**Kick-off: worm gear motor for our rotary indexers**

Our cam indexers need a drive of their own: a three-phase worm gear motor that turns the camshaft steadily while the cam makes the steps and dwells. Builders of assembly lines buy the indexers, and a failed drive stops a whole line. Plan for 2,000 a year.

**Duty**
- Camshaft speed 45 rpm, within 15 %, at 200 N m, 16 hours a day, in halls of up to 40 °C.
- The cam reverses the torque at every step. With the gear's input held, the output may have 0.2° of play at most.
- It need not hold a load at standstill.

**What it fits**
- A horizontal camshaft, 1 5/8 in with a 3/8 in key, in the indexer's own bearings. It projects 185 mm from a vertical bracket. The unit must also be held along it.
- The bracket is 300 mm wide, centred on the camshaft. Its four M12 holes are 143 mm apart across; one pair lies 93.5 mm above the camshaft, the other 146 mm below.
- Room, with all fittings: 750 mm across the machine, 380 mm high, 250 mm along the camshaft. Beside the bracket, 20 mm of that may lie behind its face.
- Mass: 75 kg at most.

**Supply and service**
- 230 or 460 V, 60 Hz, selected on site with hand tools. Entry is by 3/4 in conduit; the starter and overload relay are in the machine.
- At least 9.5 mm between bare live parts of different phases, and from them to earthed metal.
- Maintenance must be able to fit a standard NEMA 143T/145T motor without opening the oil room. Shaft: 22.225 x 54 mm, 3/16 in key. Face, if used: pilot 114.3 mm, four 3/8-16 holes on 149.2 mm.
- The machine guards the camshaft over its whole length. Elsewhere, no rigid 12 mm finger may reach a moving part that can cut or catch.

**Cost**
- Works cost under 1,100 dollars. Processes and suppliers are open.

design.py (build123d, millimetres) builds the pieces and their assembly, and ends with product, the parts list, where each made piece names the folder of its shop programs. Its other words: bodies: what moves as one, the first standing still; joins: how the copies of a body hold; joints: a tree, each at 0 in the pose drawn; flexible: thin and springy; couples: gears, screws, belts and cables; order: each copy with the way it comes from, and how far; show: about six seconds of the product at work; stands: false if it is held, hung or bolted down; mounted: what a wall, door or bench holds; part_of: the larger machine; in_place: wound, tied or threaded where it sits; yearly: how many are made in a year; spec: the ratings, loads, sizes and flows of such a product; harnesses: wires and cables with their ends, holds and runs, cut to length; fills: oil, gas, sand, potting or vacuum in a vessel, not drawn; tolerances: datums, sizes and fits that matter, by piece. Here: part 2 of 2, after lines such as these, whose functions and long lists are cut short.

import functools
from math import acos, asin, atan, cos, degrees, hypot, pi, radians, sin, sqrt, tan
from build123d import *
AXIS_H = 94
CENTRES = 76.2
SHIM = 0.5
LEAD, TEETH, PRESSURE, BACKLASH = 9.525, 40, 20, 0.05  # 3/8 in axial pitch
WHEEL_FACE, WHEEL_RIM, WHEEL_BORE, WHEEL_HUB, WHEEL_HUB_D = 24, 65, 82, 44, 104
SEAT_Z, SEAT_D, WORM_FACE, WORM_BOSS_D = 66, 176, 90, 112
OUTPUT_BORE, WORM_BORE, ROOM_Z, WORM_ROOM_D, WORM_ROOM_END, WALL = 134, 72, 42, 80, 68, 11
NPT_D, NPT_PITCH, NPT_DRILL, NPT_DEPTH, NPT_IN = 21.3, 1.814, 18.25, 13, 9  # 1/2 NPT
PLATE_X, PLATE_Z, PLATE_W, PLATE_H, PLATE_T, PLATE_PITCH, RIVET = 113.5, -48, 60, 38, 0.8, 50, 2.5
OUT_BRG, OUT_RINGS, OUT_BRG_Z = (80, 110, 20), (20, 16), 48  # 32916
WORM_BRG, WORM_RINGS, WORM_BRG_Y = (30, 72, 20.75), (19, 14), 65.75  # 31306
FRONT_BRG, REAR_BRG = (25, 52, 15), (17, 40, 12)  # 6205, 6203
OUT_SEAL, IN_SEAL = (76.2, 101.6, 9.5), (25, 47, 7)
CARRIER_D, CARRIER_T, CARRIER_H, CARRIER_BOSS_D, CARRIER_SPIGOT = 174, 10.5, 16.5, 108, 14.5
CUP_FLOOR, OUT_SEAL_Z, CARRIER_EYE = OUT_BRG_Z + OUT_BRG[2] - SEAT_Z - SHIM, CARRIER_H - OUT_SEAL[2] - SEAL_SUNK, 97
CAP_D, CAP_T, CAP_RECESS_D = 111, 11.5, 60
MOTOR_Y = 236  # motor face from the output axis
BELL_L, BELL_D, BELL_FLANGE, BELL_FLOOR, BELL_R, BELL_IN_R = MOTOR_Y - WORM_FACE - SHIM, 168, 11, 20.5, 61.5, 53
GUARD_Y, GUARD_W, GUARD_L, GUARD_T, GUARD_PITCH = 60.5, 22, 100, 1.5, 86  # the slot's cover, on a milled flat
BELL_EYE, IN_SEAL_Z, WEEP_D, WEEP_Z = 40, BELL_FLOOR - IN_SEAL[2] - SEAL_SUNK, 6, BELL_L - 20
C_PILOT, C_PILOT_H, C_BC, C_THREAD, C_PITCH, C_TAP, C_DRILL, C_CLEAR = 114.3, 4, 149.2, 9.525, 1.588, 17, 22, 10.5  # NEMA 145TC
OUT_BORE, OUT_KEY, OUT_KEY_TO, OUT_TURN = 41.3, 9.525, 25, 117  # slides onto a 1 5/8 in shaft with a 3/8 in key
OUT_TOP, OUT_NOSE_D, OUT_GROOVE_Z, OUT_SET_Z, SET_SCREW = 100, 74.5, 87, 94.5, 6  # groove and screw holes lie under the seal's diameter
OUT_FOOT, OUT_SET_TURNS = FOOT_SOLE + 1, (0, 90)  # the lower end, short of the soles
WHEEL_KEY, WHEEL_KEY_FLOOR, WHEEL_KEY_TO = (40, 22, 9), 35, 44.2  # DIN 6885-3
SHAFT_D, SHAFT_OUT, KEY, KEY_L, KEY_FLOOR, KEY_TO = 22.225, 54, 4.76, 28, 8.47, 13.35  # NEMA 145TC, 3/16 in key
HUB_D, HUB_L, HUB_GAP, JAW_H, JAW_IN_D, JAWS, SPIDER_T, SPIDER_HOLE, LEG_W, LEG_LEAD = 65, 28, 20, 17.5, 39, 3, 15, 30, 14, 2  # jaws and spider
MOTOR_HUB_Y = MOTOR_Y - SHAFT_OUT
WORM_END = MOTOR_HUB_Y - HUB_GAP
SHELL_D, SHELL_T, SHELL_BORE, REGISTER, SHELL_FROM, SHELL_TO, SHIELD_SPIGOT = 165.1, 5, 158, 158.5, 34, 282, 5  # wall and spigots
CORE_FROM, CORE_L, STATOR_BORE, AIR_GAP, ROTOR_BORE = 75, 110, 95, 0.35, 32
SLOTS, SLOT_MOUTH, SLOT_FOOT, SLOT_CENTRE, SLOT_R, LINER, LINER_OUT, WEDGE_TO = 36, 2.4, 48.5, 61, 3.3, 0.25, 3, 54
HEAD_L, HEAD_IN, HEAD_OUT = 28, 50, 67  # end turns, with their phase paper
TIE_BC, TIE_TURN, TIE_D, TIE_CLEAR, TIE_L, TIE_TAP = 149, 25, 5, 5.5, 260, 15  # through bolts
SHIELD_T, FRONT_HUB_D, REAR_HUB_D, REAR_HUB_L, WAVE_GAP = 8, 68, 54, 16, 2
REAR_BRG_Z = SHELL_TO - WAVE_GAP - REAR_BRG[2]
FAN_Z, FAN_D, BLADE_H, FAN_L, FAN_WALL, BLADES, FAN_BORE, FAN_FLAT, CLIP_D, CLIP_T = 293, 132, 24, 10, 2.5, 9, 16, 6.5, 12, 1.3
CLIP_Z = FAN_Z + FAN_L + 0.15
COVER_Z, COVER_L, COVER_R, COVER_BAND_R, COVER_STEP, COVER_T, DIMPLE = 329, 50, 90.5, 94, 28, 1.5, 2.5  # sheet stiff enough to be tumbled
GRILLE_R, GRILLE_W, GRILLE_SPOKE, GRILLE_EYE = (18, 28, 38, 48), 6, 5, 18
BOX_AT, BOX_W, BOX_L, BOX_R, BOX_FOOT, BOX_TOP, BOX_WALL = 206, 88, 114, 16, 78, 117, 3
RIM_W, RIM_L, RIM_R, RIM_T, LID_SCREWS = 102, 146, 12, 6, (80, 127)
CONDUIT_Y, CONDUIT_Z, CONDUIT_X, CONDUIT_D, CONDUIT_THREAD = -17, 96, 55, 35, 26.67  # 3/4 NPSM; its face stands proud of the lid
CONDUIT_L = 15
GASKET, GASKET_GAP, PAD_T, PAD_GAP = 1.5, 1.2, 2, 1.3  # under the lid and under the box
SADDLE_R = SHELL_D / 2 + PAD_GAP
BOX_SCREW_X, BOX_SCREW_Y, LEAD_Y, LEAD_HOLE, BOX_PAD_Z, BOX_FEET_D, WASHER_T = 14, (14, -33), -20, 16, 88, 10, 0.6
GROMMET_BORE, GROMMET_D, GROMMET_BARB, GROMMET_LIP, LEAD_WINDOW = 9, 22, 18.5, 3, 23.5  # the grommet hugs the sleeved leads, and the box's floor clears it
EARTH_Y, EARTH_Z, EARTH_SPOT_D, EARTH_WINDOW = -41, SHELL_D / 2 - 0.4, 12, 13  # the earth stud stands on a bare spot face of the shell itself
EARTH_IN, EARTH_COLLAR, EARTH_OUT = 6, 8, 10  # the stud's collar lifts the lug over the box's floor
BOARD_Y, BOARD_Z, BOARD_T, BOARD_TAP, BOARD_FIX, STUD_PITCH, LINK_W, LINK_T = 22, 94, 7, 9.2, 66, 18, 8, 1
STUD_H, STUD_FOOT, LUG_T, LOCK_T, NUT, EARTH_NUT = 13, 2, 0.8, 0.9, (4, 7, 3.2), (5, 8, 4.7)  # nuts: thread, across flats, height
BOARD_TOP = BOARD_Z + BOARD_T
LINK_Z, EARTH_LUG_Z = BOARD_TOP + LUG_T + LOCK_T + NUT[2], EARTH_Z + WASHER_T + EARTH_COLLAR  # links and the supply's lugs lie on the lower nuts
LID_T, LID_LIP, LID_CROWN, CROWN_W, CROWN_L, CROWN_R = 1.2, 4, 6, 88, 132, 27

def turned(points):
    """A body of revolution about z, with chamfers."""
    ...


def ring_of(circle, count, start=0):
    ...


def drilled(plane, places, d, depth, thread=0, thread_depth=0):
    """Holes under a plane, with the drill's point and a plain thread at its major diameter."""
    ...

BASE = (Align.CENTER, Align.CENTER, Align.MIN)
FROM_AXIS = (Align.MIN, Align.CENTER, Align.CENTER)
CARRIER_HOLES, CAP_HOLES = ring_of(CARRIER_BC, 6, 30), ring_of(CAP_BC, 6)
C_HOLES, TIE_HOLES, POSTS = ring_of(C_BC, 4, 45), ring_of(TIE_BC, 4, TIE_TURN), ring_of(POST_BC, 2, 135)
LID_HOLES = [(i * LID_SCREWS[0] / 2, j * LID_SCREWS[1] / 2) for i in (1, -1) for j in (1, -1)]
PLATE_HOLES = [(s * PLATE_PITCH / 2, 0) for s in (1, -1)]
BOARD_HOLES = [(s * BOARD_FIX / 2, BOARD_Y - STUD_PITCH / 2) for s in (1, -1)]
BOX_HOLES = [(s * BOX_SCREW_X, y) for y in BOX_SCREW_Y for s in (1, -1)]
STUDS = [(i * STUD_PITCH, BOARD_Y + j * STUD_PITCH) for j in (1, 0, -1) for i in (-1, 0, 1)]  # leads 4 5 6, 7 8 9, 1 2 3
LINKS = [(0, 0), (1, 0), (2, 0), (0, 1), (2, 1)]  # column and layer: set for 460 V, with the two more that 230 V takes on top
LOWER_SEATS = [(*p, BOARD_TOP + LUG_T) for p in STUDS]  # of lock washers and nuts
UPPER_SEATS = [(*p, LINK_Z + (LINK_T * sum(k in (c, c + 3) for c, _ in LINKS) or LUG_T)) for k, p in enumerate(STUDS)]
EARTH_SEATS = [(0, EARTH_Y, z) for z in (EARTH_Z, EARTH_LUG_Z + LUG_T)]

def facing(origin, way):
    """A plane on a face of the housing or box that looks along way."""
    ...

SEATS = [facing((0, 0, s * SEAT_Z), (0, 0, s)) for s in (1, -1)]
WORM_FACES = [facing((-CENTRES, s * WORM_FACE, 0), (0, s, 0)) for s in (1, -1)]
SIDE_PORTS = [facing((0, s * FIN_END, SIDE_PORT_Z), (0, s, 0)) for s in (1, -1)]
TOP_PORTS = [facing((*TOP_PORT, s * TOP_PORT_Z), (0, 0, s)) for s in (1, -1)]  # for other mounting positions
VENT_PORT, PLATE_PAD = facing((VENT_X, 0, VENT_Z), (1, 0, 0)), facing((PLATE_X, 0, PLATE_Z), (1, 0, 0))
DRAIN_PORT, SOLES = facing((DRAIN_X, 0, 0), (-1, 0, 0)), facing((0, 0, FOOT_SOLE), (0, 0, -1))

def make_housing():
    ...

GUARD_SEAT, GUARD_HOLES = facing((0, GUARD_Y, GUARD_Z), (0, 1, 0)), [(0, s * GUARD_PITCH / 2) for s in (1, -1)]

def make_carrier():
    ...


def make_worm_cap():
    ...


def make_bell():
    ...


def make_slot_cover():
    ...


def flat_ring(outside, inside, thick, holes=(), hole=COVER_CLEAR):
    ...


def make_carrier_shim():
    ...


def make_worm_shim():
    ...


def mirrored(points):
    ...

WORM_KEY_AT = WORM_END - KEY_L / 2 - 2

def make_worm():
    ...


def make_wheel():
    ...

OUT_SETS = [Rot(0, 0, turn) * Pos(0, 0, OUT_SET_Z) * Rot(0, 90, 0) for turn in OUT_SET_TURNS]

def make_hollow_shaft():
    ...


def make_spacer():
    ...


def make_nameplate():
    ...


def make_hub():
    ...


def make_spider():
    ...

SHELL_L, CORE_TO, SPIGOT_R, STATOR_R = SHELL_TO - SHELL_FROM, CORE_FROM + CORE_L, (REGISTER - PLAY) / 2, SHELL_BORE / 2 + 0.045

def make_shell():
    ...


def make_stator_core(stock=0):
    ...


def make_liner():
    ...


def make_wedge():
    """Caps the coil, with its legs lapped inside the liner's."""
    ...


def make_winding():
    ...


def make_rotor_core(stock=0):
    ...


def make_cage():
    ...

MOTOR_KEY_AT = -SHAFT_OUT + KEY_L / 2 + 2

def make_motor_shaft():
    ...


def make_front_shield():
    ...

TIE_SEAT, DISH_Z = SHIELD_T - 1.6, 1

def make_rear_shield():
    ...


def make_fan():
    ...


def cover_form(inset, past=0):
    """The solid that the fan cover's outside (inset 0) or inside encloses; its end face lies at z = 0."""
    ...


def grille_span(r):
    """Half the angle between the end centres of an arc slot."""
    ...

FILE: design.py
def make_fan_cover():
    with BuildPart() as cover:
        add(cover_form(0))
        add(cover_form(COVER_T, 1), mode=Mode.SUBTRACT)
        with BuildSketch():
            Circle(GRILLE_EYE / 2)
            with Locations(*POSTS):
                Circle(3)
            for r in GRILLE_R:
                with PolarLocations(0, 4, 45):
                    SlotArc(Edge.make_circle(r, start_angle=-grille_span(r), end_angle=grille_span(r)), GRILLE_W)
        extrude(amount=-DIMPLE - 2 * COVER_T, mode=Mode.SUBTRACT)
    return cover.part


def box_form(inset):
    """The conduit box's outside (inset 0) or its room."""
    with BuildPart() as form:
        with BuildSketch(Plane.XY.offset(BOX_TOP)):
            RectangleRounded(BOX_W + 2 - 2 * inset, BOX_L + 2 - 2 * inset, BOX_R - inset)
        extrude(amount=BOX_FOOT + inset - BOX_TOP, taper=2)
        fillet(form.edges().group_by(Axis.Z)[0], 4.5 - inset)
        Cylinder(SADDLE_R + inset, 2 * BOX_L, rotation=(90, 0, 0), mode=Mode.SUBTRACT)
    return form.part


CONDUIT = facing((CONDUIT_X, CONDUIT_Y, CONDUIT_Z), (1, 0, 0))


@functools.cache
def box_casting():
    with BuildPart() as box:
        add(box_form(0))
        with BuildSketch(Plane.XY.offset(BOX_TOP)):
            RectangleRounded(RIM_W, RIM_L, RIM_R)
        extrude(amount=-RIM_T, taper=2)
        with Locations(CONDUIT.offset(-CONDUIT_L)):
            Cone(CONDUIT_D / 2, CONDUIT_D / 2 - 0.5, CONDUIT_L, align=BASE)
        add(box_form(BOX_WALL), mode=Mode.SUBTRACT)
        with Locations(Plane.XY.offset(BOX_FOOT + 2)), Locations(*BOARD_HOLES):
            Cone(4.6, 4, BOARD_Z - BOX_FOOT - 2, align=BASE)
        with Locations(Plane.XY.offset(SADDLE_R)), Locations(*BOX_HOLES):
            Cone(6.3, 6, BOX_PAD_Z - SADDLE_R, align=BASE)
        with Locations(Plane.XY.offset(SADDLE_R - 5)), Locations(*BOX_HOLES):  # feet pass the gasket and limit its squeeze
            Cone(BOX_FEET_D / 2 - 0.3, BOX_FEET_D / 2, 5, align=BASE)
        Cylinder(SHELL_D / 2, 2 * BOX_L, rotation=(90, 0, 0), mode=Mode.SUBTRACT)
        for y, d in ((LEAD_Y, LEAD_WINDOW), (EARTH_Y, EARTH_WINDOW)):
            with Locations((0, y, BOX_FOOT)):
                Cone(d / 2 + 0.5, d / 2 - 0.5, 16, align=BASE, mode=Mode.SUBTRACT)
        with Locations(CONDUIT.offset(-CONDUIT_L - 1)):
            Cone(11.2, 12, CONDUIT_L + 1, align=BASE, mode=Mode.SUBTRACT)
    return box.part


def make_box():
    with BuildPart() as box:
        add(box_casting())
        with Locations(CONDUIT.offset(-CONDUIT_L - 1)):
            Cylinder(CONDUIT_THREAD / 2, CONDUIT_L + 1, align=BASE, mode=Mode.SUBTRACT)
        with Locations(*LID_HOLES):
            Hole(2)
        with Locations(*BOX_HOLES):
            Hole(2.75)
        add(drilled(Plane.XY.offset(BOARD_Z), BOARD_HOLES, 3.3, BOARD_TAP + 2, 4, BOARD_TAP), mode=Mode.SUBTRACT)
    return box.part


def lid_form(inset, past=0):
    """The solid that the lid's outside (inset 0) or inside encloses; its flange's underside lies at z = 0."""
    top, slant = LID_T - inset, inset * tan(radians(22.5))
    with BuildPart() as form:
        with BuildSketch(Plane.XY.offset(top)):
            RectangleRounded(RIM_W + 3 + 2 * top, RIM_L + 3 + 2 * top, RIM_R + 1.5 + top)
        extrude(amount=-top - LID_LIP - past)
        fillet(form.edges().group_by(Axis.Z)[-1], 2 + top)
        with BuildSketch(Plane.XY.offset(top)):
            RectangleRounded(CROWN_W - 2 * slant, CROWN_L - 2 * slant, CROWN_R - slant)
        extrude(amount=LID_CROWN, taper=45)
        fillet(form.edges().group_by(Axis.Z)[-1], 5 + top)
    return form.part


def make_lid():
    with BuildPart() as lid:
        add(lid_form(0))
        add(lid_form(LID_T, 1), mode=Mode.SUBTRACT)
        with Locations(*LID_HOLES):
            Hole(2.25)
    return lid.part


def make_lid_gasket():
    with BuildPart() as gasket:
        with BuildSketch():
            RectangleRounded(RIM_W - 1, RIM_L - 1, RIM_R)
            RectangleRounded(BOX_W - 4, BOX_L - 4, BOX_R - BOX_WALL, mode=Mode.SUBTRACT)
            with Locations(*LID_HOLES):
                Circle(2.25, mode=Mode.SUBTRACT)
        extrude(amount=GASKET)
    return gasket.part


PAD_ARC, PAD_L, PAD_R = 42, BOX_L - 10, (SHELL_D + PAD_T) / 2
PAD_HOLES = [(0, LEAD_Y, GROMMET_D), (0, EARTH_Y, EARTH_WINDOW - 1), *((asin(x / PAD_R), y, BOX_FEET_D + 1) for x, y in BOX_HOLES)]  # radians round the shell, y, diameter


def make_box_gasket():
    """Closed-cell sponge, which fits round the grommet."""
    with BuildPart() as gasket:
        with BuildSketch(Plane.YZ), Locations((0, PAD_R)):
            Rectangle(PAD_L, PAD_T)
        add(Rot(0, -PAD_ARC / 2, 0) * Solid.revolve(gasket.pending_faces.pop(), PAD_ARC, Axis.Y))
        for turn, y, d in PAD_HOLES:
            with Locations(Pos(0, y) * Rot(0, degrees(turn), 0)):
                Cylinder(d / 2, SHELL_D, align=BASE, mode=Mode.SUBTRACT)
    return gasket.part


def make_link():
    with BuildPart() as link:
        with BuildSketch():
            SlotCenterToCenter(STUD_PITCH, LINK_W)
            with GridLocations(STUD_PITCH, 0, 2, 1):
                Circle(2.2, mode=Mode.SUBTRACT)
        extrude(amount=LINK_T)
    return link.part


# ---------------------------------------------------------------- bought parts
def screw(d, length, head, high, kind="hex"):
    with BuildPart() as part:
        if kind == "hex":
            with BuildSketch():
                RegularPolygon(head / 2, 6, major_radius=False)
            extrude(amount=high)
            add(turned([(0, 0), (head * 0.6, 0), (head * 0.6, high, head * 0.1), (0, high)]), mode=Mode.INTERSECT)
        elif high:
            Cylinder(head / 2, high, align=BASE)
            fillet(part.edges().group_by(Axis.Z)[-1], high * (0.55 if kind == "pan" else 0.1))
        add(turned([(0, 0), (d / 2, 0), (d / 2, -length, d / 10), (0, -length)]))
        if kind == "socket":
            with BuildSketch(Plane.XY.offset(high)):
                RegularPolygon(d * (0.375 if high else 0.25), 6, major_radius=False)
            extrude(amount=-d / 2, mode=Mode.SUBTRACT)
        if kind == "pan" and d > 3:
            with Locations((0, 0, high)), PolarLocations(0, 2, 0, 180):
                Box(d, d / 5, high, mode=Mode.SUBTRACT)
    return part.part


def make_nut(d, flats, high):
    with BuildPart() as nut:
        with BuildSketch():
            RegularPolygon(flats / 2, 6, major_radius=False)
            Circle(d / 2, mode=Mode.SUBTRACT)
        extrude(amount=high)
    return nut.part


def make_earth_stud():
    d, flats, _ = EARTH_NUT
    with BuildPart() as stud:
        add(screw(d, EARTH_IN, flats, EARTH_COLLAR))
        Cylinder(d / 2, EARTH_COLLAR + EARTH_OUT, align=BASE)
    return stud.part


def make_grommet():
    """Pushed in from outside until its barb springs out; flange and barb follow the shell's curve."""
    outer, inner, bore = SHELL_D / 2, SHELL_D / 2 - SHELL_T, GROMMET_BORE / 2
    with BuildPart() as wall:
        with BuildSketch(Plane.XZ):
            Circle(outer)
            Circle(inner, mode=Mode.SUBTRACT)
        extrude(amount=GROMMET_D, both=True)
        Hole(LEAD_HOLE / 2)
    with BuildPart() as grommet:
        add(turned([(bore, outer + GROMMET_LIP, 0.8), (GROMMET_D / 2, outer + GROMMET_LIP, 1), (GROMMET_D / 2, outer - 1), (GROMMET_BARB / 2, outer - 1),
                    (GROMMET_BARB / 2, inner - 1), (LEAD_HOLE / 2 - 1, inner - GROMMET_LIP - 1), (bore, inner - GROMMET_LIP - 1, 0.8)]))
        add(wall.part, mode=Mode.SUBTRACT)
    return grommet.part


def make_key(length, width, high):
    with BuildPart() as key:
        with BuildSketch(Plane.YZ):
            SlotOverall(length, width, rotation=90)
        extrude(amount=high)
    return key.part


def taper_bearing(size, cone, cup):
    """Cone with its rollers, and cup; the cone's back face lies at z = 0."""
    bore, outside, width = size[0] / 2, size[1] / 2, size[2]
    wide, narrow = outside - 2.5, outside - 2.5 - (outside - bore) * 0.28
    rib = bore + (outside - bore) * 0.4
    return (turned([(bore, 0, 0.8), (rib, 0), (rib, 1.5), (wide - 0.05, width - cup), (narrow - 0.05, width - 2), (rib, width - 2), (rib, cone), (bore, cone, 0.5)]),
            turned([(wide, width - cup), (outside, width - cup, 0.5), (outside, width, 0.8), (narrow, width), (narrow, width - 2)]))


def ball_bearing(size, split_d):
    """Inner ring, and outer ring with the balls and the two shields, which run in the inner ring's notches."""
    bore, outside, half, rim = size[0] / 2, size[1] / 2, size[2] / 2, split_d / 2
    inner = [(rim, half - 1.4), (rim - 1, half - 1.4), (rim - 1, half), (bore, half, 0.5)]
    outer = [(outside, half, 0.5), (outside - 4, half), (outside - 4, half - 0.4), (rim - 0.8, half - 0.4), (rim - 0.8, half - 1.3), (rim + 0.1, half - 1.3)]
    return [turned([(r, half + z, *c) for r, z, *c in mirrored(ring)]) for ring in (inner, outer)]


def lip_seal(size):
    """The lip, drawn 0.2 into its shaft, points to -z, toward the oil."""
    bore, outside, width = size[0] / 2, size[1] / 2, size[2]
    return turned([(outside - 1.5, 0), (outside, 0, 0.5), (outside, width, 0.3), (bore + 0.6, width), (bore + 0.6, 4), (bore - 0.2, 2), (bore + 0.8, 0.8), (bore + 3, 0.8), (bore + 3, width - 2), (outside - 1.5, width - 2)])


def make_plug(head):
    """1/2 NPT plug with a square head, or with a square socket."""
    with BuildPart() as plug:
        add(turned([(0, -NPT_IN), (NPT_D / 2, -NPT_IN, 1), (NPT_D / 2, 4 if head else 1, 0.8), (0, 4 if head else 1)]))
        if head:
            Box(14.3, 14.3, 14, align=BASE)
        else:
            Box(9.5, 9.5, 12, mode=Mode.SUBTRACT)
    return plug.part


ELBOW_OUT, ELBOW_ARM = 33, 29


def make_elbow():
    """1/2 NPT street elbow; its socket looks along -x."""
    socket = facing((0, 0, ELBOW_OUT), (-1, 0, 0))
    with BuildPart() as elbow:
        add(turned([(0, -NPT_IN), (NPT_D / 2, -NPT_IN, 1), (NPT_D / 2, 6), (13, 9), (13, ELBOW_OUT), (0, ELBOW_OUT)]))
        with Locations(socket):
            Sphere(15.5)
            add(turned([(0, 0), (15, 0), (15, ELBOW_ARM - 9), (18, ELBOW_ARM - 7), (18, ELBOW_ARM, 1.5), (0, ELBOW_ARM)]))
            Cylinder(NPT_D / 2, ELBOW_ARM, align=BASE, mode=Mode.SUBTRACT)
        with Locations((0, 0, -NPT_IN)):
            Cylinder(7, ELBOW_OUT + NPT_IN + 5, align=BASE, mode=Mode.SUBTRACT)
    return elbow.part


def make_breather():
    with BuildPart() as breather:
        add(turned([(6, -NPT_IN), (NPT_D / 2, -NPT_IN, 1), (NPT_D / 2, 5), (12, 6), (12, 28), (17, 28, 1), (17, 36), (15.5, 37), (15.5, 52, 3), (0, 52), (0, 34), (6, 34)]))
        with Locations((0, 0, 24)):
            Cylinder(1.5, 30, rotation=(90, 0, 0), mode=Mode.SUBTRACT)
    return breather.part


def make_board():
    with BuildPart() as board:
        with BuildSketch(), Locations((0, BOARD_Y)):
            RectangleRounded(BOARD_FIX + 10, 3 * STUD_PITCH, 4)
        extrude(amount=BOARD_T)
        with Locations(*BOARD_HOLES):
            Hole(2.25)
        with Locations(*[(*p, STUD_FOOT) for p in STUDS]):  # the board covers their lower ends
            Cylinder(2, BOARD_T - STUD_FOOT + STUD_H, align=BASE)
    return board.part


def make_wave_washer():
    """Three waves, pressed from 3 to 2 high for 80 N; drawn 0.15 into bearing and shield."""
    thick = 0.5
    rise = (WAVE_GAP + 0.3 - thick) / 2
    rims = [Edge.make_spline([Vector(x, y, (WAVE_GAP - thick) / 2 + rise * cos(k * pi / 4)) for k, (x, y) in enumerate(ring_of(d, 24))], periodic=True) for d in (32, 39)]
    return Solid.extrude(Face.make_surface_from_curves(*rims), (0, 0, thick))


def make_clip():
    with BuildPart() as clip:
        add(flat_ring(23, CLIP_D, CLIP_T))
        Box(20, 10.2, 5, align=FROM_AXIS, mode=Mode.SUBTRACT)
    return clip.part


if __name__ == "__main__":
    gearbox = Pos(0, 0, AXIS_H)
    output = gearbox * Rot(0, 0, OUT_TURN)
    sides = [Rot(0, 0, 0), Rot(180, 0, 0)]
    worm = gearbox * facing((-CENTRES, 0, 0), (0, -1, 0)).location
    motor = worm * Pos(0, 0, MOTOR_Y)
    worm_shaft, rotor = worm * Rot(0, 0, 90), motor * Rot(0, 0, 90)  # keys on top, under the slot
    stator = motor * Pos(0, 0, CORE_FROM)
    box = gearbox * Pos(-CENTRES, -MOTOR_Y - BOX_AT, 0)
    seats = [gearbox * face.location for face in SEATS]
    cap, bell = [gearbox * face.location for face in WORM_FACES]
    hubs = [worm_shaft * Pos(0, 0, WORM_END), worm_shaft * Pos(0, 0, MOTOR_HUB_Y) * sides[1]]
    elbow, plate = gearbox * VENT_PORT.location, gearbox * PLATE_PAD.location
    guard = bell * Pos(0, 0, SHIM) * GUARD_SEAT.location
    slots = [stator * Rot(0, 0, 360 * k / SLOTS) for k in range(SLOTS)]

    carrier, carrier_shim, worm_shim, hub = make_carrier(), make_carrier_shim(), make_worm_shim(), make_hub()
    liner, wedge, link, nut, plug, flush_plug = make_liner(), make_wedge(), make_link(), make_nut(*NUT), make_plug(True), make_plug(False)
    (out_cone, out_cup), (worm_cone, worm_cup) = taper_bearing(OUT_BRG, *OUT_RINGS), taper_bearing(WORM_BRG, *WORM_RINGS)
    (front_inner, front_outer), (rear_inner, rear_outer) = ball_bearing(FRONT_BRG, 33.6), ball_bearing(REAR_BRG, 24.4)
    out_seal, key = lip_seal(OUT_SEAL), make_key(KEY_L, KEY, KEY)
    cover_screw, bell_screw, motor_bolt = screw(8, 25, 13, 5.3), screw(8, 35, 13, 8, "socket"), screw(C_THREAD, 25.4, 14.3, 6)
    tie, set_screw, rivet = screw(TIE_D, TIE_L, 8, 3.5), screw(SET_SCREW, 12, 0, 0, "socket"), screw(RIVET + 0.08, 6, 4.6, 1.7, "pan")
    pan5, pan4, board_screw = screw(5, 10, 9.5, 3.7, "pan"), screw(4, 8, 8, 3.1, "pan"), screw(4, 14, 8, 3.1, "pan")
    box_screw, washer, lock_washer = screw(5, 12, 9.5, 3.7, "pan"), flat_ring(10, 5.3, WASHER_T), flat_ring(7.6, 4.1, LOCK_T)

    assembly = Compound(children=[
        gearbox * make_housing(),  # Housing-1
        *[seat * carrier_shim for seat in seats],  # Carrier shim
        *[seat * Pos(0, 0, SHIM) * carrier for seat in seats],  # Carrier
        *[seat * Pos(0, 0, SHIM + OUT_SEAL_Z) * out_seal for seat in seats],  # Output seal
        *[seat * Pos(*p, SHIM + CARRIER_T) * cover_screw for seat in seats for p in CARRIER_HOLES],  # Cover screw
        *[cap * Pos(*p, SHIM + CAP_T) * cover_screw for p in CAP_HOLES],  # Cover screw
        *[face * worm_shim for face in (cap, bell)],  # Worm shim
        cap * Pos(0, 0, SHIM) * make_worm_cap(),  # Worm cap-1
        bell * Pos(0, 0, SHIM) * make_bell(),  # Bell-1
        bell * Pos(0, 0, SHIM + IN_SEAL_Z) * lip_seal(IN_SEAL),  # Input seal-1
        *[bell * Pos(*p, SHIM + BELL_FLOOR) * bell_screw for p in CAP_HOLES],  # Bell screw, thread lock
        output * make_hollow_shaft(),  # Hollow shaft-1
        output * Rot(0, 0, 180) * make_wheel(),  # Worm wheel-1
        output * Rot(0, 0, 180) * Pos(WHEEL_KEY_FLOOR, 0, 0) * make_key(*WHEEL_KEY),  # Wheel key-1
        output * Pos(0, 0, WHEEL_HUB / 2) * make_spacer(),  # Spacer-1
        *[output * side * Pos(0, 0, OUT_BRG_Z) * out_cone for side in sides],  # Output bearing cone
        *[output * side * Pos(0, 0, OUT_BRG_Z) * out_cup for side in sides],  # Output bearing cup
        *[output * place * Pos(0, 0, tip + 12) * set_screw for place, tip in zip(OUT_SETS, (OUT_KEY_TO, OUT_BORE / 2))],  # Set screw, thread lock
        worm_shaft * make_worm(),  # Worm-1
        *[worm * side * Pos(0, 0, WORM_BRG_Y) * worm_cone for side in sides],  # Worm bearing cone
        *[worm * side * Pos(0, 0, WORM_BRG_Y) * worm_cup for side in sides],  # Worm bearing cup
        *[shaft * Pos(KEY_FLOOR, 0, z) * key for shaft, z in ((worm_shaft, WORM_KEY_AT), (rotor, MOTOR_KEY_AT))],  # Key
        *[place * hub for place in hubs],  # Coupling hub
        *[place * Pos(KEY_FLOOR + KEY + 12, 0, -HUB_L / 2) * Rot(0, 90, 0) * set_screw for place in hubs],  # Set screw, thread lock
        hubs[0] * Pos(0, 0, HUB_GAP / 2) * make_spider(),  # Spider-1
        gearbox * TOP_PORTS[0].location * Rot(0, 0, 45) * plug,  # Oil plug-1
        *[gearbox * port.location * plug for port in (TOP_PORTS[1], SIDE_PORTS[0])],  # Oil plug
        gearbox * SIDE_PORTS[1].location * flush_plug,  # Level plug-1
        gearbox * DRAIN_PORT.location * flush_plug,  # Drain plug-1
        elbow * make_elbow(),  # Elbow-1
        elbow * facing((-ELBOW_ARM, 0, ELBOW_OUT), (-1, 0, 0)).location * make_breather(),  # Breather-1
        plate * make_nameplate(),  # Nameplate-1
        *[plate * Pos(*p, PLATE_T) * rivet for p in PLATE_HOLES],  # Rivet
        *[motor * Pos(*p, -BELL_FLANGE) * sides[1] * motor_bolt for p in C_HOLES],  # Motor bolt
        motor * make_shell(),  # Motor shell-1
        stator * make_stator_core(),  # Stator core-1
        *[slot * liner for slot in slots],  # Slot liner
        *[slot * wedge for slot in slots],  # Slot wedge
        stator * make_winding(),  # Stator winding-1
        rotor * make_motor_shaft(),  # Motor shaft-1
        stator * make_rotor_core(),  # Rotor core-1
        stator * make_cage(),  # Rotor cage-1
        motor * Pos(0, 0, SHIELD_T) * front_inner,  # Front bearing inner-1
        motor * Pos(0, 0, SHIELD_T) * front_outer,  # Front bearing outer-1
        motor * Pos(0, 0, REAR_BRG_Z) * rear_inner,  # Rear bearing inner-1
        motor * Pos(0, 0, REAR_BRG_Z) * rear_outer,  # Rear bearing outer-1
        motor * Pos(0, 0, SHELL_TO - WAVE_GAP) * make_wave_washer(),  # Wave washer-1
        motor * make_front_shield(),  # Front shield-1
        motor * Pos(0, 0, SHELL_TO) * make_rear_shield(),  # Rear shield-1
        *[motor * Pos(*p, SHELL_TO + TIE_SEAT) * tie for p in TIE_HOLES],  # Through bolt
        rotor * Pos(0, 0, FAN_Z) * make_fan(),  # Fan-1
        rotor * Pos(0, 0, CLIP_Z) * make_clip(),  # Fan clip-1
        motor * Pos(0, 0, COVER_Z) * make_fan_cover(),  # Fan cover-1
        *[motor * Pos(*p, COVER_Z - DIMPLE) * pan5 for p in POSTS],  # Pan screw, thread lock
        box * Pos(0, LEAD_Y) * make_grommet(),  # Lead grommet-1
        box * make_box_gasket(),  # Box gasket-1
        box * make_box(),  # Conduit box-1
        *[box * Pos(*p) * washer for p in [*((x, y, BOX_PAD_Z) for x, y in BOX_HOLES), *EARTH_SEATS]],  # Serrated washer
        *[box * Pos(*p, BOX_PAD_Z + WASHER_T) * box_screw for p in BOX_HOLES],  # Box screw
        box * Pos(0, 0, BOARD_Z) * make_board(),  # Terminal board-1
        *[box * Pos(*p, BOARD_TOP) * board_screw for p in BOARD_HOLES],  # Board screw
        *[box * Pos(STUDS[k][0], BOARD_Y + STUD_PITCH / 2, LINK_Z + n * LINK_T) * Rot(0, 0, 90) * link for k, n in LINKS],  # Link
        *[box * Pos(*p) * lock_washer for p in LOWER_SEATS + UPPER_SEATS],  # Lock washer
        *[box * Pos(x, y, z + LOCK_T) * nut for x, y, z in LOWER_SEATS + UPPER_SEATS],  # Terminal nut
        box * Pos(EARTH_SEATS[0]) * Pos(0, 0, WASHER_T) * make_earth_stud(),  # Earth stud-1
        box * Pos(EARTH_SEATS[1]) * Pos(0, 0, WASHER_T) * make_nut(*EARTH_NUT),  # Earth nut-1
        box * Pos(0, 0, BOX_TOP) * make_lid_gasket(),  # Lid gasket-1
        box * Pos(0, 0, BOX_TOP + GASKET_GAP) * make_lid(),  # Box lid-1
        *[box * Pos(*p, BOX_TOP + GASKET_GAP + LID_T) * pan4 for p in LID_HOLES],  # Lid screw
        guard * make_slot_cover(),  # Slot cover-1
        *[guard * Pos(*p, GUARD_T) * pan5 for p in GUARD_HOLES],  # Pan screw, thread lock
    ])

PAINT = "#b9a877 paint"


def made(name, material, finish):
    return {name: {"folder": name.lower().replace(" ", "_"), "material": material, "finish": finish}}


def threaded(name, d, pitch, length, finish=PAINT):
    return {"bought": name, "material": "steel", "finish": finish, "threads": [{"male": True, "d": d, "pitch": pitch, "from": [0, 0, 0], "to": [0, 0, -length]}]}


def copies(name, first, last=0):
    """Copies 1 to first, or first to last."""
    return [f"{name}-{k}" for k in (range(first, last + 1) if last else range(1, first + 1))]


def put(names, way, travel):
    return {"put": [names] if isinstance(names, str) else names, "from": way, "travel": travel}


def rings(name, k):
    return [f"{name} {ring}-{k}" for ring in (("cone", "cup") if name.split()[0] in ("Output", "Worm") else ("inner", "outer"))]


def at_motor(x, up, z):
    return [x - CENTRES, -MOTOR_Y - z, AXIS_H + up]


UP, DOWN, RIGHT, LEFT, GEAR_END, FAN_END = [0, 0, 1], [0, 0, -1], [1, 0, 0], [-1, 0, 0], [0, 1, 0], [0, -1, 0]
SET_WAYS = [[cos(radians(OUT_TURN + turn)), sin(radians(OUT_TURN + turn)), 0] for turn in OUT_SET_TURNS]
ROTOR = ["Motor shaft-1", "Rotor core-1", "Rotor cage-1", "Front bearing inner-1", "Rear bearing inner-1", "Fan-1", "Fan clip-1"]

# Wiring
AMPS = 2.9  # in each half of a phase at either voltage; a line carries twice this at 230 V
LEAD_WIRE, SUPPLY_WIRE = "AWG18 silicone 600 V", "AWG14 600 V"
STUD_OF = dict(zip((4, 5, 6, 7, 8, 9, 1, 2, 3), STUDS))
LACE_FROM, LACE_PITCH, JOINT_BACK = 35, 30, 20  # degrees from the top: lacings pass between the slots, joints lie away from the through bolts
LACE_R, JOINT_R, LEAD_ROOM = (HEAD_IN + HEAD_OUT) / 2, HEAD_OUT - 3, 1.5  # a bundle's radius is LEAD_ROOM times the root of its count
JOINT_L, LACED_L, RISER_L, NECK_L, SLEEVE_END = 23, 31, 51, 9, 89
LUG_TURN, EARTH_LUG_TURN, HUB_MOUTH = 35, -70, 43  # the lugs of leads 4 to 9 point into the lanes between the studs
LEADS = {  # colour, free length in the box, and where it is led
    1: ("blue", 33, [(-4, -21, 96), (-13, -19, 103)]),
    2: ("white", 25, [(0, -21, 103)]),
    3: ("orange", 37, [(4, -23, 96), (14, -22, 102)]),
    4: ("yellow", 92, [(-4, -26, 98), (-17, -29, 103), (-27, -14, 108), (-27, 13, 108)]),
    5: ("black", 68, [(-3, -19, 100), (-9, -10, 108), (-9, 13, 108)]),
    6: ("grey", 68, [(3, -19, 101), (8, -11, 108), (9, 13, 108)]),
    7: ("pink", 64, [(-6, -24, 94), (-17, -25, 99), (-26, -12, 104)]),
    8: ("red", 44, [(-3, -17, 96), (-9, -10, 104)]),
    9: ("brown", 46, [(4, -19, 96), (10, -13, 104), (9, 2, 103)])}
LINES = {  # colour, free length, place in the hub, and where it is led; the earth wire has the most slack
    "L1": ("brown", 79, (-6, 3), [(-12, -23, 113), (12, -28, 110)]),
    "L2": ("orange", 57, (-2, 5), [(15, -22, 112)]),
    "L3": ("yellow", 37, (0, 0), [(24, -17, 104)]),
    "PE": ("green-yellow", 58, (-5, -4), [(24, -46, 96), (29, -33, 96)])}


def in_box(x, y, z):
    return at_motor(x, z, BOX_AT - y)


def on_turns(turn, r, off):
    """A place on the end turns toward the fan."""
    return at_motor(r * sin(radians(turn)), r * cos(radians(turn)), CORE_TO + HEAD_L + off)


def round_turns(turn, rise=0):
    return [-cos(radians(turn)), -rise, sin(radians(turn))]


def lug(place, turn=0, on="Terminal board-1", size="M4"):
    """An insulated crimp ring on a stud, turned from the way to the fan."""
    return {"on": on, "by": f"ring {size}", "at": in_box(*place), "out": [-sin(radians(turn)), -cos(radians(turn)), 0], "row": UP}


def motor_leads():
    """Welded to the coil ends under glass sleeves, and tied to the end turns with glass lacing tape before the varnish. The lugs are crimped on once the grommet is in."""
    ends, wires = {}, []
    holds = {"grommet": {"by": "Lead grommet-1", "at": in_box(0, LEAD_Y, (SHELL_D - SHELL_T) / 2), "along": UP, "after": "Lead grommet-1"},
             "sleeve end": {"at": in_box(0, LEAD_Y, SLEEVE_END), "along": UP}}
    runs = [{"via": ["lacing 1", RISER_L, "grommet", NECK_L, "sleeve end"], "cover": "white sleeve"}, *([f"lacing {n}", LACED_L, f"lacing {n - 1}"] for n in LEADS if n > 1)]
    for n, (colour, length, way) in LEADS.items():
        turn, count = LACE_FROM + LACE_PITCH * (n - 1), len(LEADS) + 1 - n
        holds[f"lacing {n}"] = {"tie": "Stator winding-1", "at": on_turns(turn, LACE_R, LEAD_ROOM * sqrt(count)), "along": round_turns(turn)}
        ends[f"coil {n}"] = {"on": "Stator winding-1", "by": "weld", "at": on_turns(turn + JOINT_BACK, JOINT_R, -1), "out": round_turns(turn + JOINT_BACK, 0.3)}
        ends[f"T{n}"] = {**lug((*STUD_OF[n], BOARD_TOP), LUG_TURN * (n > 3)), "after": "Board screw-2", "fitted_in_place": True}
        runs += [{"via": [f"coil {n}", JOINT_L, f"lacing {n}"], "cover": "white sleeve"}, {"via": ["sleeve end", length, *(in_box(*p) for p in way), f"T{n}"], "dressed": True}]
        wires.append([f"T{n}", f"coil {n}.1", f"T{n}.1", f"{LEAD_WIRE} {colour}", AMPS])
    return {"name": "Motor leads", "after": "Stator winding-1", "ends": ends, "holds": holds, "runs": runs, "wires": wires}


def supply_wires():
    """The installer's wires, as far as the hub; from there they run in the machine's conduit to its starter."""
    ends = {**{f"L{n}": lug((*STUD_OF[n], LINK_Z)) for n in (1, 2, 3)}, "PE": lug((0, EARTH_Y, EARTH_LUG_Z), EARTH_LUG_TURN, "Earth stud-1", "M5")}
    runs, wires = [], []
    for line, (colour, length, (y, z), way) in LINES.items():
        ends[f"conduit {line}"] = {"by": "open", "at": in_box(HUB_MOUTH, CONDUIT_Y + y, CONDUIT_Z + z), "out": LEFT}
        runs.append([line, length, *(in_box(*p) for p in way), f"conduit {line}"])
        wire = [f"conduit {line}.1", f"{line}.1", f"{SUPPLY_WIRE} {colour}"]
        wires.append([line, *wire] if line == "PE" else [f"{line}>T{line[1]}", *wire, 2 * AMPS])
    return {"name": "Supply", "after": "Link-5", "ends": ends, "runs": runs, "wires": wires}


product = {
    "name": "Worm gear motor for a cam indexer, 2 hp, 40:1",
    "yearly": 2000,
    "part_of": "rotary cam indexer",
    "pieces": {
        **made("Housing", "cast iron", PAINT), **made("Carrier", "cast iron", PAINT), **made("Worm cap", "cast iron", PAINT), **made("Bell", "cast iron", PAINT),
        **made("Carrier shim", "steel DC01", "steel"), **made("Worm shim", "steel DC01", "steel"),
        **made("Worm", "alloy steel 42CrMo4", "steel"), **made("Worm wheel", "bronze CuSn12", "bronze"),
        **made("Hollow shaft", "steel C45", "blackened steel"), **made("Spacer", "mild steel S235", "steel"), **made("Nameplate", "aluminium 5052-H32", "aluminium"),
        **made("Coupling hub", "steel C45", "#c8461e paint"), **made("Spider", "rubber NBR", "black rubber"),
        **made("Motor shell", "mild steel S235", PAINT), **made("Front shield", "cast iron", PAINT), **made("Rear shield", "cast iron", PAINT),
        **made("Stator core", "electrical steel M400-50A", "steel"), **made("Stator winding", "copper winding", "copper"),
        **made("Slot liner", "aramid paper", "#e8dfc0 plastic"), **made("Slot wedge", "aramid paper", "#e8dfc0 plastic"),
        **made("Rotor core", "electrical steel M400-50A", "steel"),
        **made("Rotor cage", "aluminium A380", "aluminium"),
        **made("Motor shaft", "steel C45", "steel"), **made("Fan", "PA6-GF30", "black plastic"), **made("Fan cover", "steel DC01", PAINT), **made("Slot cover", "steel DC01", PAINT),
        **made("Conduit box", "aluminium A380", PAINT), **made("Box lid", "steel DC01", PAINT), **made("Link", "brass C260", "brass"),
        **made("Lid gasket", "rubber NBR", "black rubber"), **made("Box gasket", "foam", "black rubber"),
        **{f"Output bearing {ring}": {"bought": "taper roller bearing 32916, 80 x 110 x 20", "material": "steel", "finish": "steel"} for ring in ("cone", "cup")},
        **{f"Worm bearing {ring}": {"bought": "taper roller bearing 31306, 30 x 72 x 20.75", "material": "steel", "finish": "steel"} for ring in ("cone", "cup")},
        **{f"{end} bearing {ring}": {"bought": f"BEARING {number}"} for end, number in (("Front", 6205), ("Rear", 6203)) for ring in ("inner", "outer")},
        "Output seal": {"bought": "radial shaft seal 76.2 x 101.6 x 9.5", "material": "rubber FKM", "finish": "black rubber"},
        "Input seal": {"bought": "radial shaft seal 25 x 47 x 7", "material": "rubber FKM", "finish": "black rubber"},
        "Wave washer": {"bought": "wave spring washer 32 x 39 x 0.5, 3 high when free, for a 6203 bearing", "material": "spring steel", "finish": "blackened steel", "flexible": True},
        "Key": {"bought": "parallel key 3/16 in square x 28", "material": "steel C45", "finish": "steel"},
        "Wheel key": {"bought": "parallel key DIN 6885-3 A 22 x 9, cut to 40", "material": "steel C45", "finish": "steel"},
        "Cover screw": {"bought": "ISO4017 M8x25", "finish": PAINT}, "Bell screw, thread lock": {"bought": "ISO4762 M8x35"}, "Set screw, thread lock": {"bought": "ISO4026 M6x12"},
        "Pan screw, thread lock": {"bought": "ISO7045 M5x10", "finish": PAINT}, "Lid screw": {"bought": "ISO7045 M4x8", "finish": PAINT},
        "Box screw": {"bought": "ISO7045 M5x12"}, "Board screw": {**threaded("nylon pan head screw M4 x 14", 4, 0.7, 14, "#e8dfc0 plastic"), "material": "PA66"}, "Earth nut": {"bought": "ISO4032 M5", "finish": "green paint"},
        "Earth stud": {"bought": "double-ended stud M5 with a hexagon collar 8 x 8", "material": "brass", "finish": "brass", "threads": [
            {"male": True, "d": 5, "pitch": 0.8, "from": [0, 0, z], "to": [0, 0, z + length]} for z, length in ((0, -EARTH_IN), (EARTH_COLLAR, EARTH_OUT))]},
        "Lock washer": {"bought": "spring lock washer DIN 127 B 4", "material": "spring steel", "finish": "zinc steel"},
        "Lead grommet": {"bought": "push-in grommet, 9 bore, for a 16 hole in a 5 wall", "material": "silicone", "finish": "black rubber"},
        "Serrated washer": {"bought": "serrated lock washer DIN 6798 A 5.3, which cuts through paint", "material": "spring steel", "finish": "zinc steel"},
        "Terminal nut": {"bought": "ISO4032 M4", "finish": "brass"}, "Fan clip": {"bought": "DIN6799 12"},
        "Motor bolt": threaded("hex cap screw 3/8-16 x 1 in", C_THREAD, C_PITCH, 25.4),
        "Through bolt": threaded("hex head motor through bolt M5 x 260", TIE_D, 0.8, TIE_L, "zinc steel"),
        "Rivet": {"bought": "round head grooved pin ISO 8746 2.5 x 6", "material": "steel", "finish": "zinc steel"},
        "Oil plug": threaded("square head pipe plug 1/2 NPT", NPT_D, NPT_PITCH, NPT_IN),
        **{f"{use} plug": threaded("square socket pipe plug 1/2 NPT", NPT_D, NPT_PITCH, NPT_IN) for use in ("Level", "Drain")},
        "Breather": threaded("gearbox breather 1/2 NPT", NPT_D, NPT_PITCH, NPT_IN),

        "Elbow": {"bought": "street elbow 1/2 NPT", "material": "malleable iron", "finish": PAINT, "threads": [
            {"male": True, "d": NPT_D, "pitch": NPT_PITCH, "from": [0, 0, 0], "to": [0, 0, -NPT_IN]},
            {"male": False, "d": NPT_D, "pitch": NPT_PITCH, "from": [-ELBOW_ARM, 0, ELBOW_OUT], "to": [NPT_DEPTH - ELBOW_ARM, 0, ELBOW_OUT]}]},
        "Terminal board": {"bought": "motor terminal board 600 V with 9 brass studs M4, covered below", "material": "bakelite", "finish": "#3a2a20 plastic", "grams": 60, "threads": [
            {"male": True, "d": 4, "pitch": 0.7, "from": [x, y, BOARD_T], "to": [x, y, BOARD_T + STUD_H]} for x, y in STUDS]}},
    "bodies": {
        "frame": ["Housing-1"],
        "input": ["Worm-1", *copies("Worm bearing cone", 2), *copies("Key", 2), *copies("Coupling hub", 2), *copies("Set screw, thread lock", 3, 4), "Spider-1", *ROTOR],
        "output": ["Hollow shaft-1", "Worm wheel-1", "Wheel key-1", "Spacer-1", *copies("Output bearing cone", 2), *copies("Set screw, thread lock", 2)]},
    "joins": [
        ["Worm wheel-1", "Hollow shaft-1", "press"], ["Input seal-1", "Bell-1", "press"],
        *[[f"{a}-{k}", b if b[-1] == "1" else f"{b}-{k}", "press"] for k in (1, 2) for a, b in (
            ("Output bearing cone", "Hollow shaft-1"), ("Worm bearing cone", "Worm-1"), ("Output seal", "Carrier"), ("Rivet", "Housing-1"))],
        *[[shim, face, "glue"] for shim, cover in (  # anaerobic flange sealant on both sides of each shim
            ("Carrier shim-1", "Carrier-1"), ("Carrier shim-2", "Carrier-2"), ("Worm shim-1", "Worm cap-1"), ("Worm shim-2", "Bell-1")) for face in ("Housing-1", cover)],
        ["Stator core-1", "Motor shell-1", "press"],
        *[[a, b, "glue"] for k in range(1, SLOTS + 1) for a, b in (
            (f"Slot liner-{k}", "Stator core-1"), ("Stator winding-1", f"Slot liner-{k}"), (f"Slot wedge-{k}", "Stator winding-1"))],
        ["Rotor cage-1", "Rotor core-1", "overmould"],  # die cast through the core's slots
        ["Rotor core-1", "Motor shaft-1", "press"], ["Front bearing inner-1", "Motor shaft-1", "press"], ["Rear bearing inner-1", "Motor shaft-1", "press"]],
    "joints": [
        {"name": "motor", "type": "hinge", "on": "frame", "moves": "input", "at": [-CENTRES, 0, AXIS_H], "axis": FAN_END},
        {"name": "output", "type": "hinge", "on": "frame", "moves": "output", "at": [0, 0, AXIS_H], "axis": UP}],
    "couples": [{"follows": "output", "drive": "motor", "ratio": -1 / TEETH, "between": ["Worm wheel-1", "Worm-1"]}],
    "harnesses": [motor_leads(), supply_wires()],
    "order": [
        {"put": ["Housing-1"]},
        {"group": "wheel set", "steps": [
            {"put": ["Hollow shaft-1"]}, put("Wheel key-1", [-v for v in SET_WAYS[0]], 20), put("Worm wheel-1", UP, 130),
            put("Spacer-1", UP, 90), put(rings("Output bearing", 1), UP, 60), put(rings("Output bearing", 2), DOWN, 60)]},
        put("Carrier shim-2", DOWN, 30), put("Carrier-2", DOWN, 50), put(copies("Cover screw", 7, 12), DOWN, 30),
        put("@wheel set", UP, 180),
        put("Carrier shim-1", UP, 50), put("Carrier-1", UP, 60), put(copies("Cover screw", 6), UP, 30),
        put("Output seal-1", UP, 40), put("Output seal-2", DOWN, 20),
        {"put": ["Worm-1"], "path": [[-9, 0, 0], [0, -200, 0]]},
        put(rings("Worm bearing", 1), FAN_END, 110), put(rings("Worm bearing", 2), GEAR_END, 40),
        put("Worm shim-1", GEAR_END, 20), put("Worm cap-1", GEAR_END, 20), put(copies("Cover screw", 13, 18), GEAR_END, 30),
        put("Worm shim-2", FAN_END, 80), put("Bell-1", FAN_END, 90), put(copies("Bell screw, thread lock", 6), FAN_END, 170), put("Input seal-1", FAN_END, 140),
        put("Key-1", UP, 90), put("Coupling hub-1", FAN_END, 110), put("Set screw, thread lock-3", UP, 90), put("Spider-1", FAN_END, 80),
        put("Oil plug-1", UP, 20), put("Oil plug-2", DOWN, 40), put("Oil plug-3", GEAR_END, 20), put("Level plug-1", FAN_END, 20), put("Drain plug-1", LEFT, 20),
        put("Nameplate-1", RIGHT, 10), put(copies("Rivet", 2), RIGHT, 10), put("Elbow-1", RIGHT, 20), put("Breather-1", FAN_END, 20),
        *[put(f"Set screw, thread lock-{k}", way, 20) for k, way in enumerate(SET_WAYS, 1)],  # tightened later, on the indexer's key and shaft
        {"group": "motor", "steps": [
            {"put": ["Motor shell-1"]},
            {"group": "stator", "steps": [
                {"put": ["Stator core-1"]}, put(copies("Slot liner", SLOTS), GEAR_END, 120), put(copies("Slot wedge", SLOTS), GEAR_END, 120), {"put": ["Stator winding-1"], "in_place": "wound"}]},
            put("@stator", GEAR_END, 190), put("Lead grommet-1", UP, 20),
            {"group": "rotor", "steps": [
                {"put": ["Motor shaft-1"]},
                {"group": "cast rotor", "steps": [{"put": ["Rotor core-1"]}, put("Rotor cage-1", GEAR_END, 130)]},  # the cage is cast in place
                put("@cast rotor", GEAR_END, 260), put(rings("Front bearing", 1), GEAR_END, 90), put(rings("Rear bearing", 1), FAN_END, 70)]},
            put("@rotor", GEAR_END, 300), put("Front shield-1", GEAR_END, 100),
            put("Wave washer-1", FAN_END, 60), put("Rear shield-1", FAN_END, 70), put(copies("Through bolt", 4), FAN_END, 310),
            put("Fan-1", FAN_END, 40), {"put": ["Fan clip-1"], "path": [[0, 0, -19], [0, -30, 0]]}, put("Fan cover-1", FAN_END, 60), put(copies("Pan screw, thread lock", 2), FAN_END, 20),
            put("Serrated washer-5", UP, 20), put("Earth stud-1", UP, 20),
            put("Box gasket-1", UP, 20), put("Conduit box-1", UP, 20), put(copies("Serrated washer", 4), UP, 40), put(copies("Box screw", 4), UP, 45),
            put("Terminal board-1", UP, 30), put(copies("Board screw", 2), UP, 35), put(copies("Lock washer", 9), UP, 20), put(copies("Terminal nut", 9), UP, 20),
            put(copies("Link", 3), UP, 20), put(copies("Link", 4, 5), UP, 20),
            put("Serrated washer-6", UP, 40), put("Earth nut-1", UP, 40), put(copies("Lock washer", 10, 18), UP, 20), put(copies("Terminal nut", 10, 18), UP, 20),
            put("Lid gasket-1", UP, 10), put("Box lid-1", UP, 15), put(copies("Lid screw", 4), UP, 20),
            put("Key-2", UP, 20), put("Coupling hub-2", GEAR_END, 35), put("Set screw, thread lock-4", UP, 25)]},
        put("@motor", FAN_END, 90),
        {"put": copies("Motor bolt", 2), "path": [[0, 30, 0], [0, 0, 90]]}, {"put": copies("Motor bolt", 3, 4), "path": [[0, 30, 0], [0, 0, -90]]},
        put("Slot cover-1", UP, 20), put(copies("Pan screw, thread lock", 3, 4), UP, 20)],
    "show": [{"move": {"motor": 360}, "seconds": 1}, {"move": {"motor": 360 * (1 + TEETH // 2)}, "seconds": 5, "steady": True}],
    # It works bolted up with the worm under the wheel and the breather on top; the oil then reaches the level plug
    "fills": [{"in": "Housing-1", "of": "polyglycol oil", "litres": 0.9}],  # ISO VG 460, good to 120 C
    "tolerances": {  # these hold the backlash and the air gap
        "Housing": {"general": "ISO 2768-mK", "datums": [[SEAT_D / 2 - 5, 0, SEAT_Z], [0, 0, SEAT_Z - 10], [WORM_BORE / 2 + 2 - CENTRES, -WORM_FACE, 0]], "features": [
            {"at": at, "d": d, "size": "H7", "position": 0.04} for s in (1, -1) for at, d in (([0, 0, s * (SEAT_Z - 10)], OUTPUT_BORE), ([-CENTRES, s * (WORM_FACE - 10), 0], WORM_BORE))]},
        "Motor shell": {"general": "ISO 2768-mK", "datums": [[SHELL_D / 2 - 1, 0, SHELL_FROM], [0, 0, CORE_FROM + 10]], "features": [
            {"at": [0, 0, z], "d": REGISTER, "size": "H7", "position": 0.05} for z in (SHELL_FROM + 3, SHELL_TO - 3)]}},
    "stands": False,
    "mounted": ["Housing-1"],
    "spec": {  # watts at the motor's shaft; fuses and overload relay are in the machine's starter
        "volts": 460, "watts": 1490, "rpm": 1750, "grams": 63400,
        "mates": [["Motor shaft-1", "NEMA 143TC motor", at_motor(0, 0, 0), FAN_END], ["Bell-1", "NEMA 143TC input"], ["Hollow shaft-1", "keyed hub 1 5/8 in"]],
        "work": [{"drive": "motor", "by": "motor", "out": "output", "travel": 360 / TEETH, "newtons": 230000, "rated": 8100}],
        "loads": [{"joint": "output", "newton_metres": 240}, {"joint": "motor", "newton_metres": 8.1}]},
}
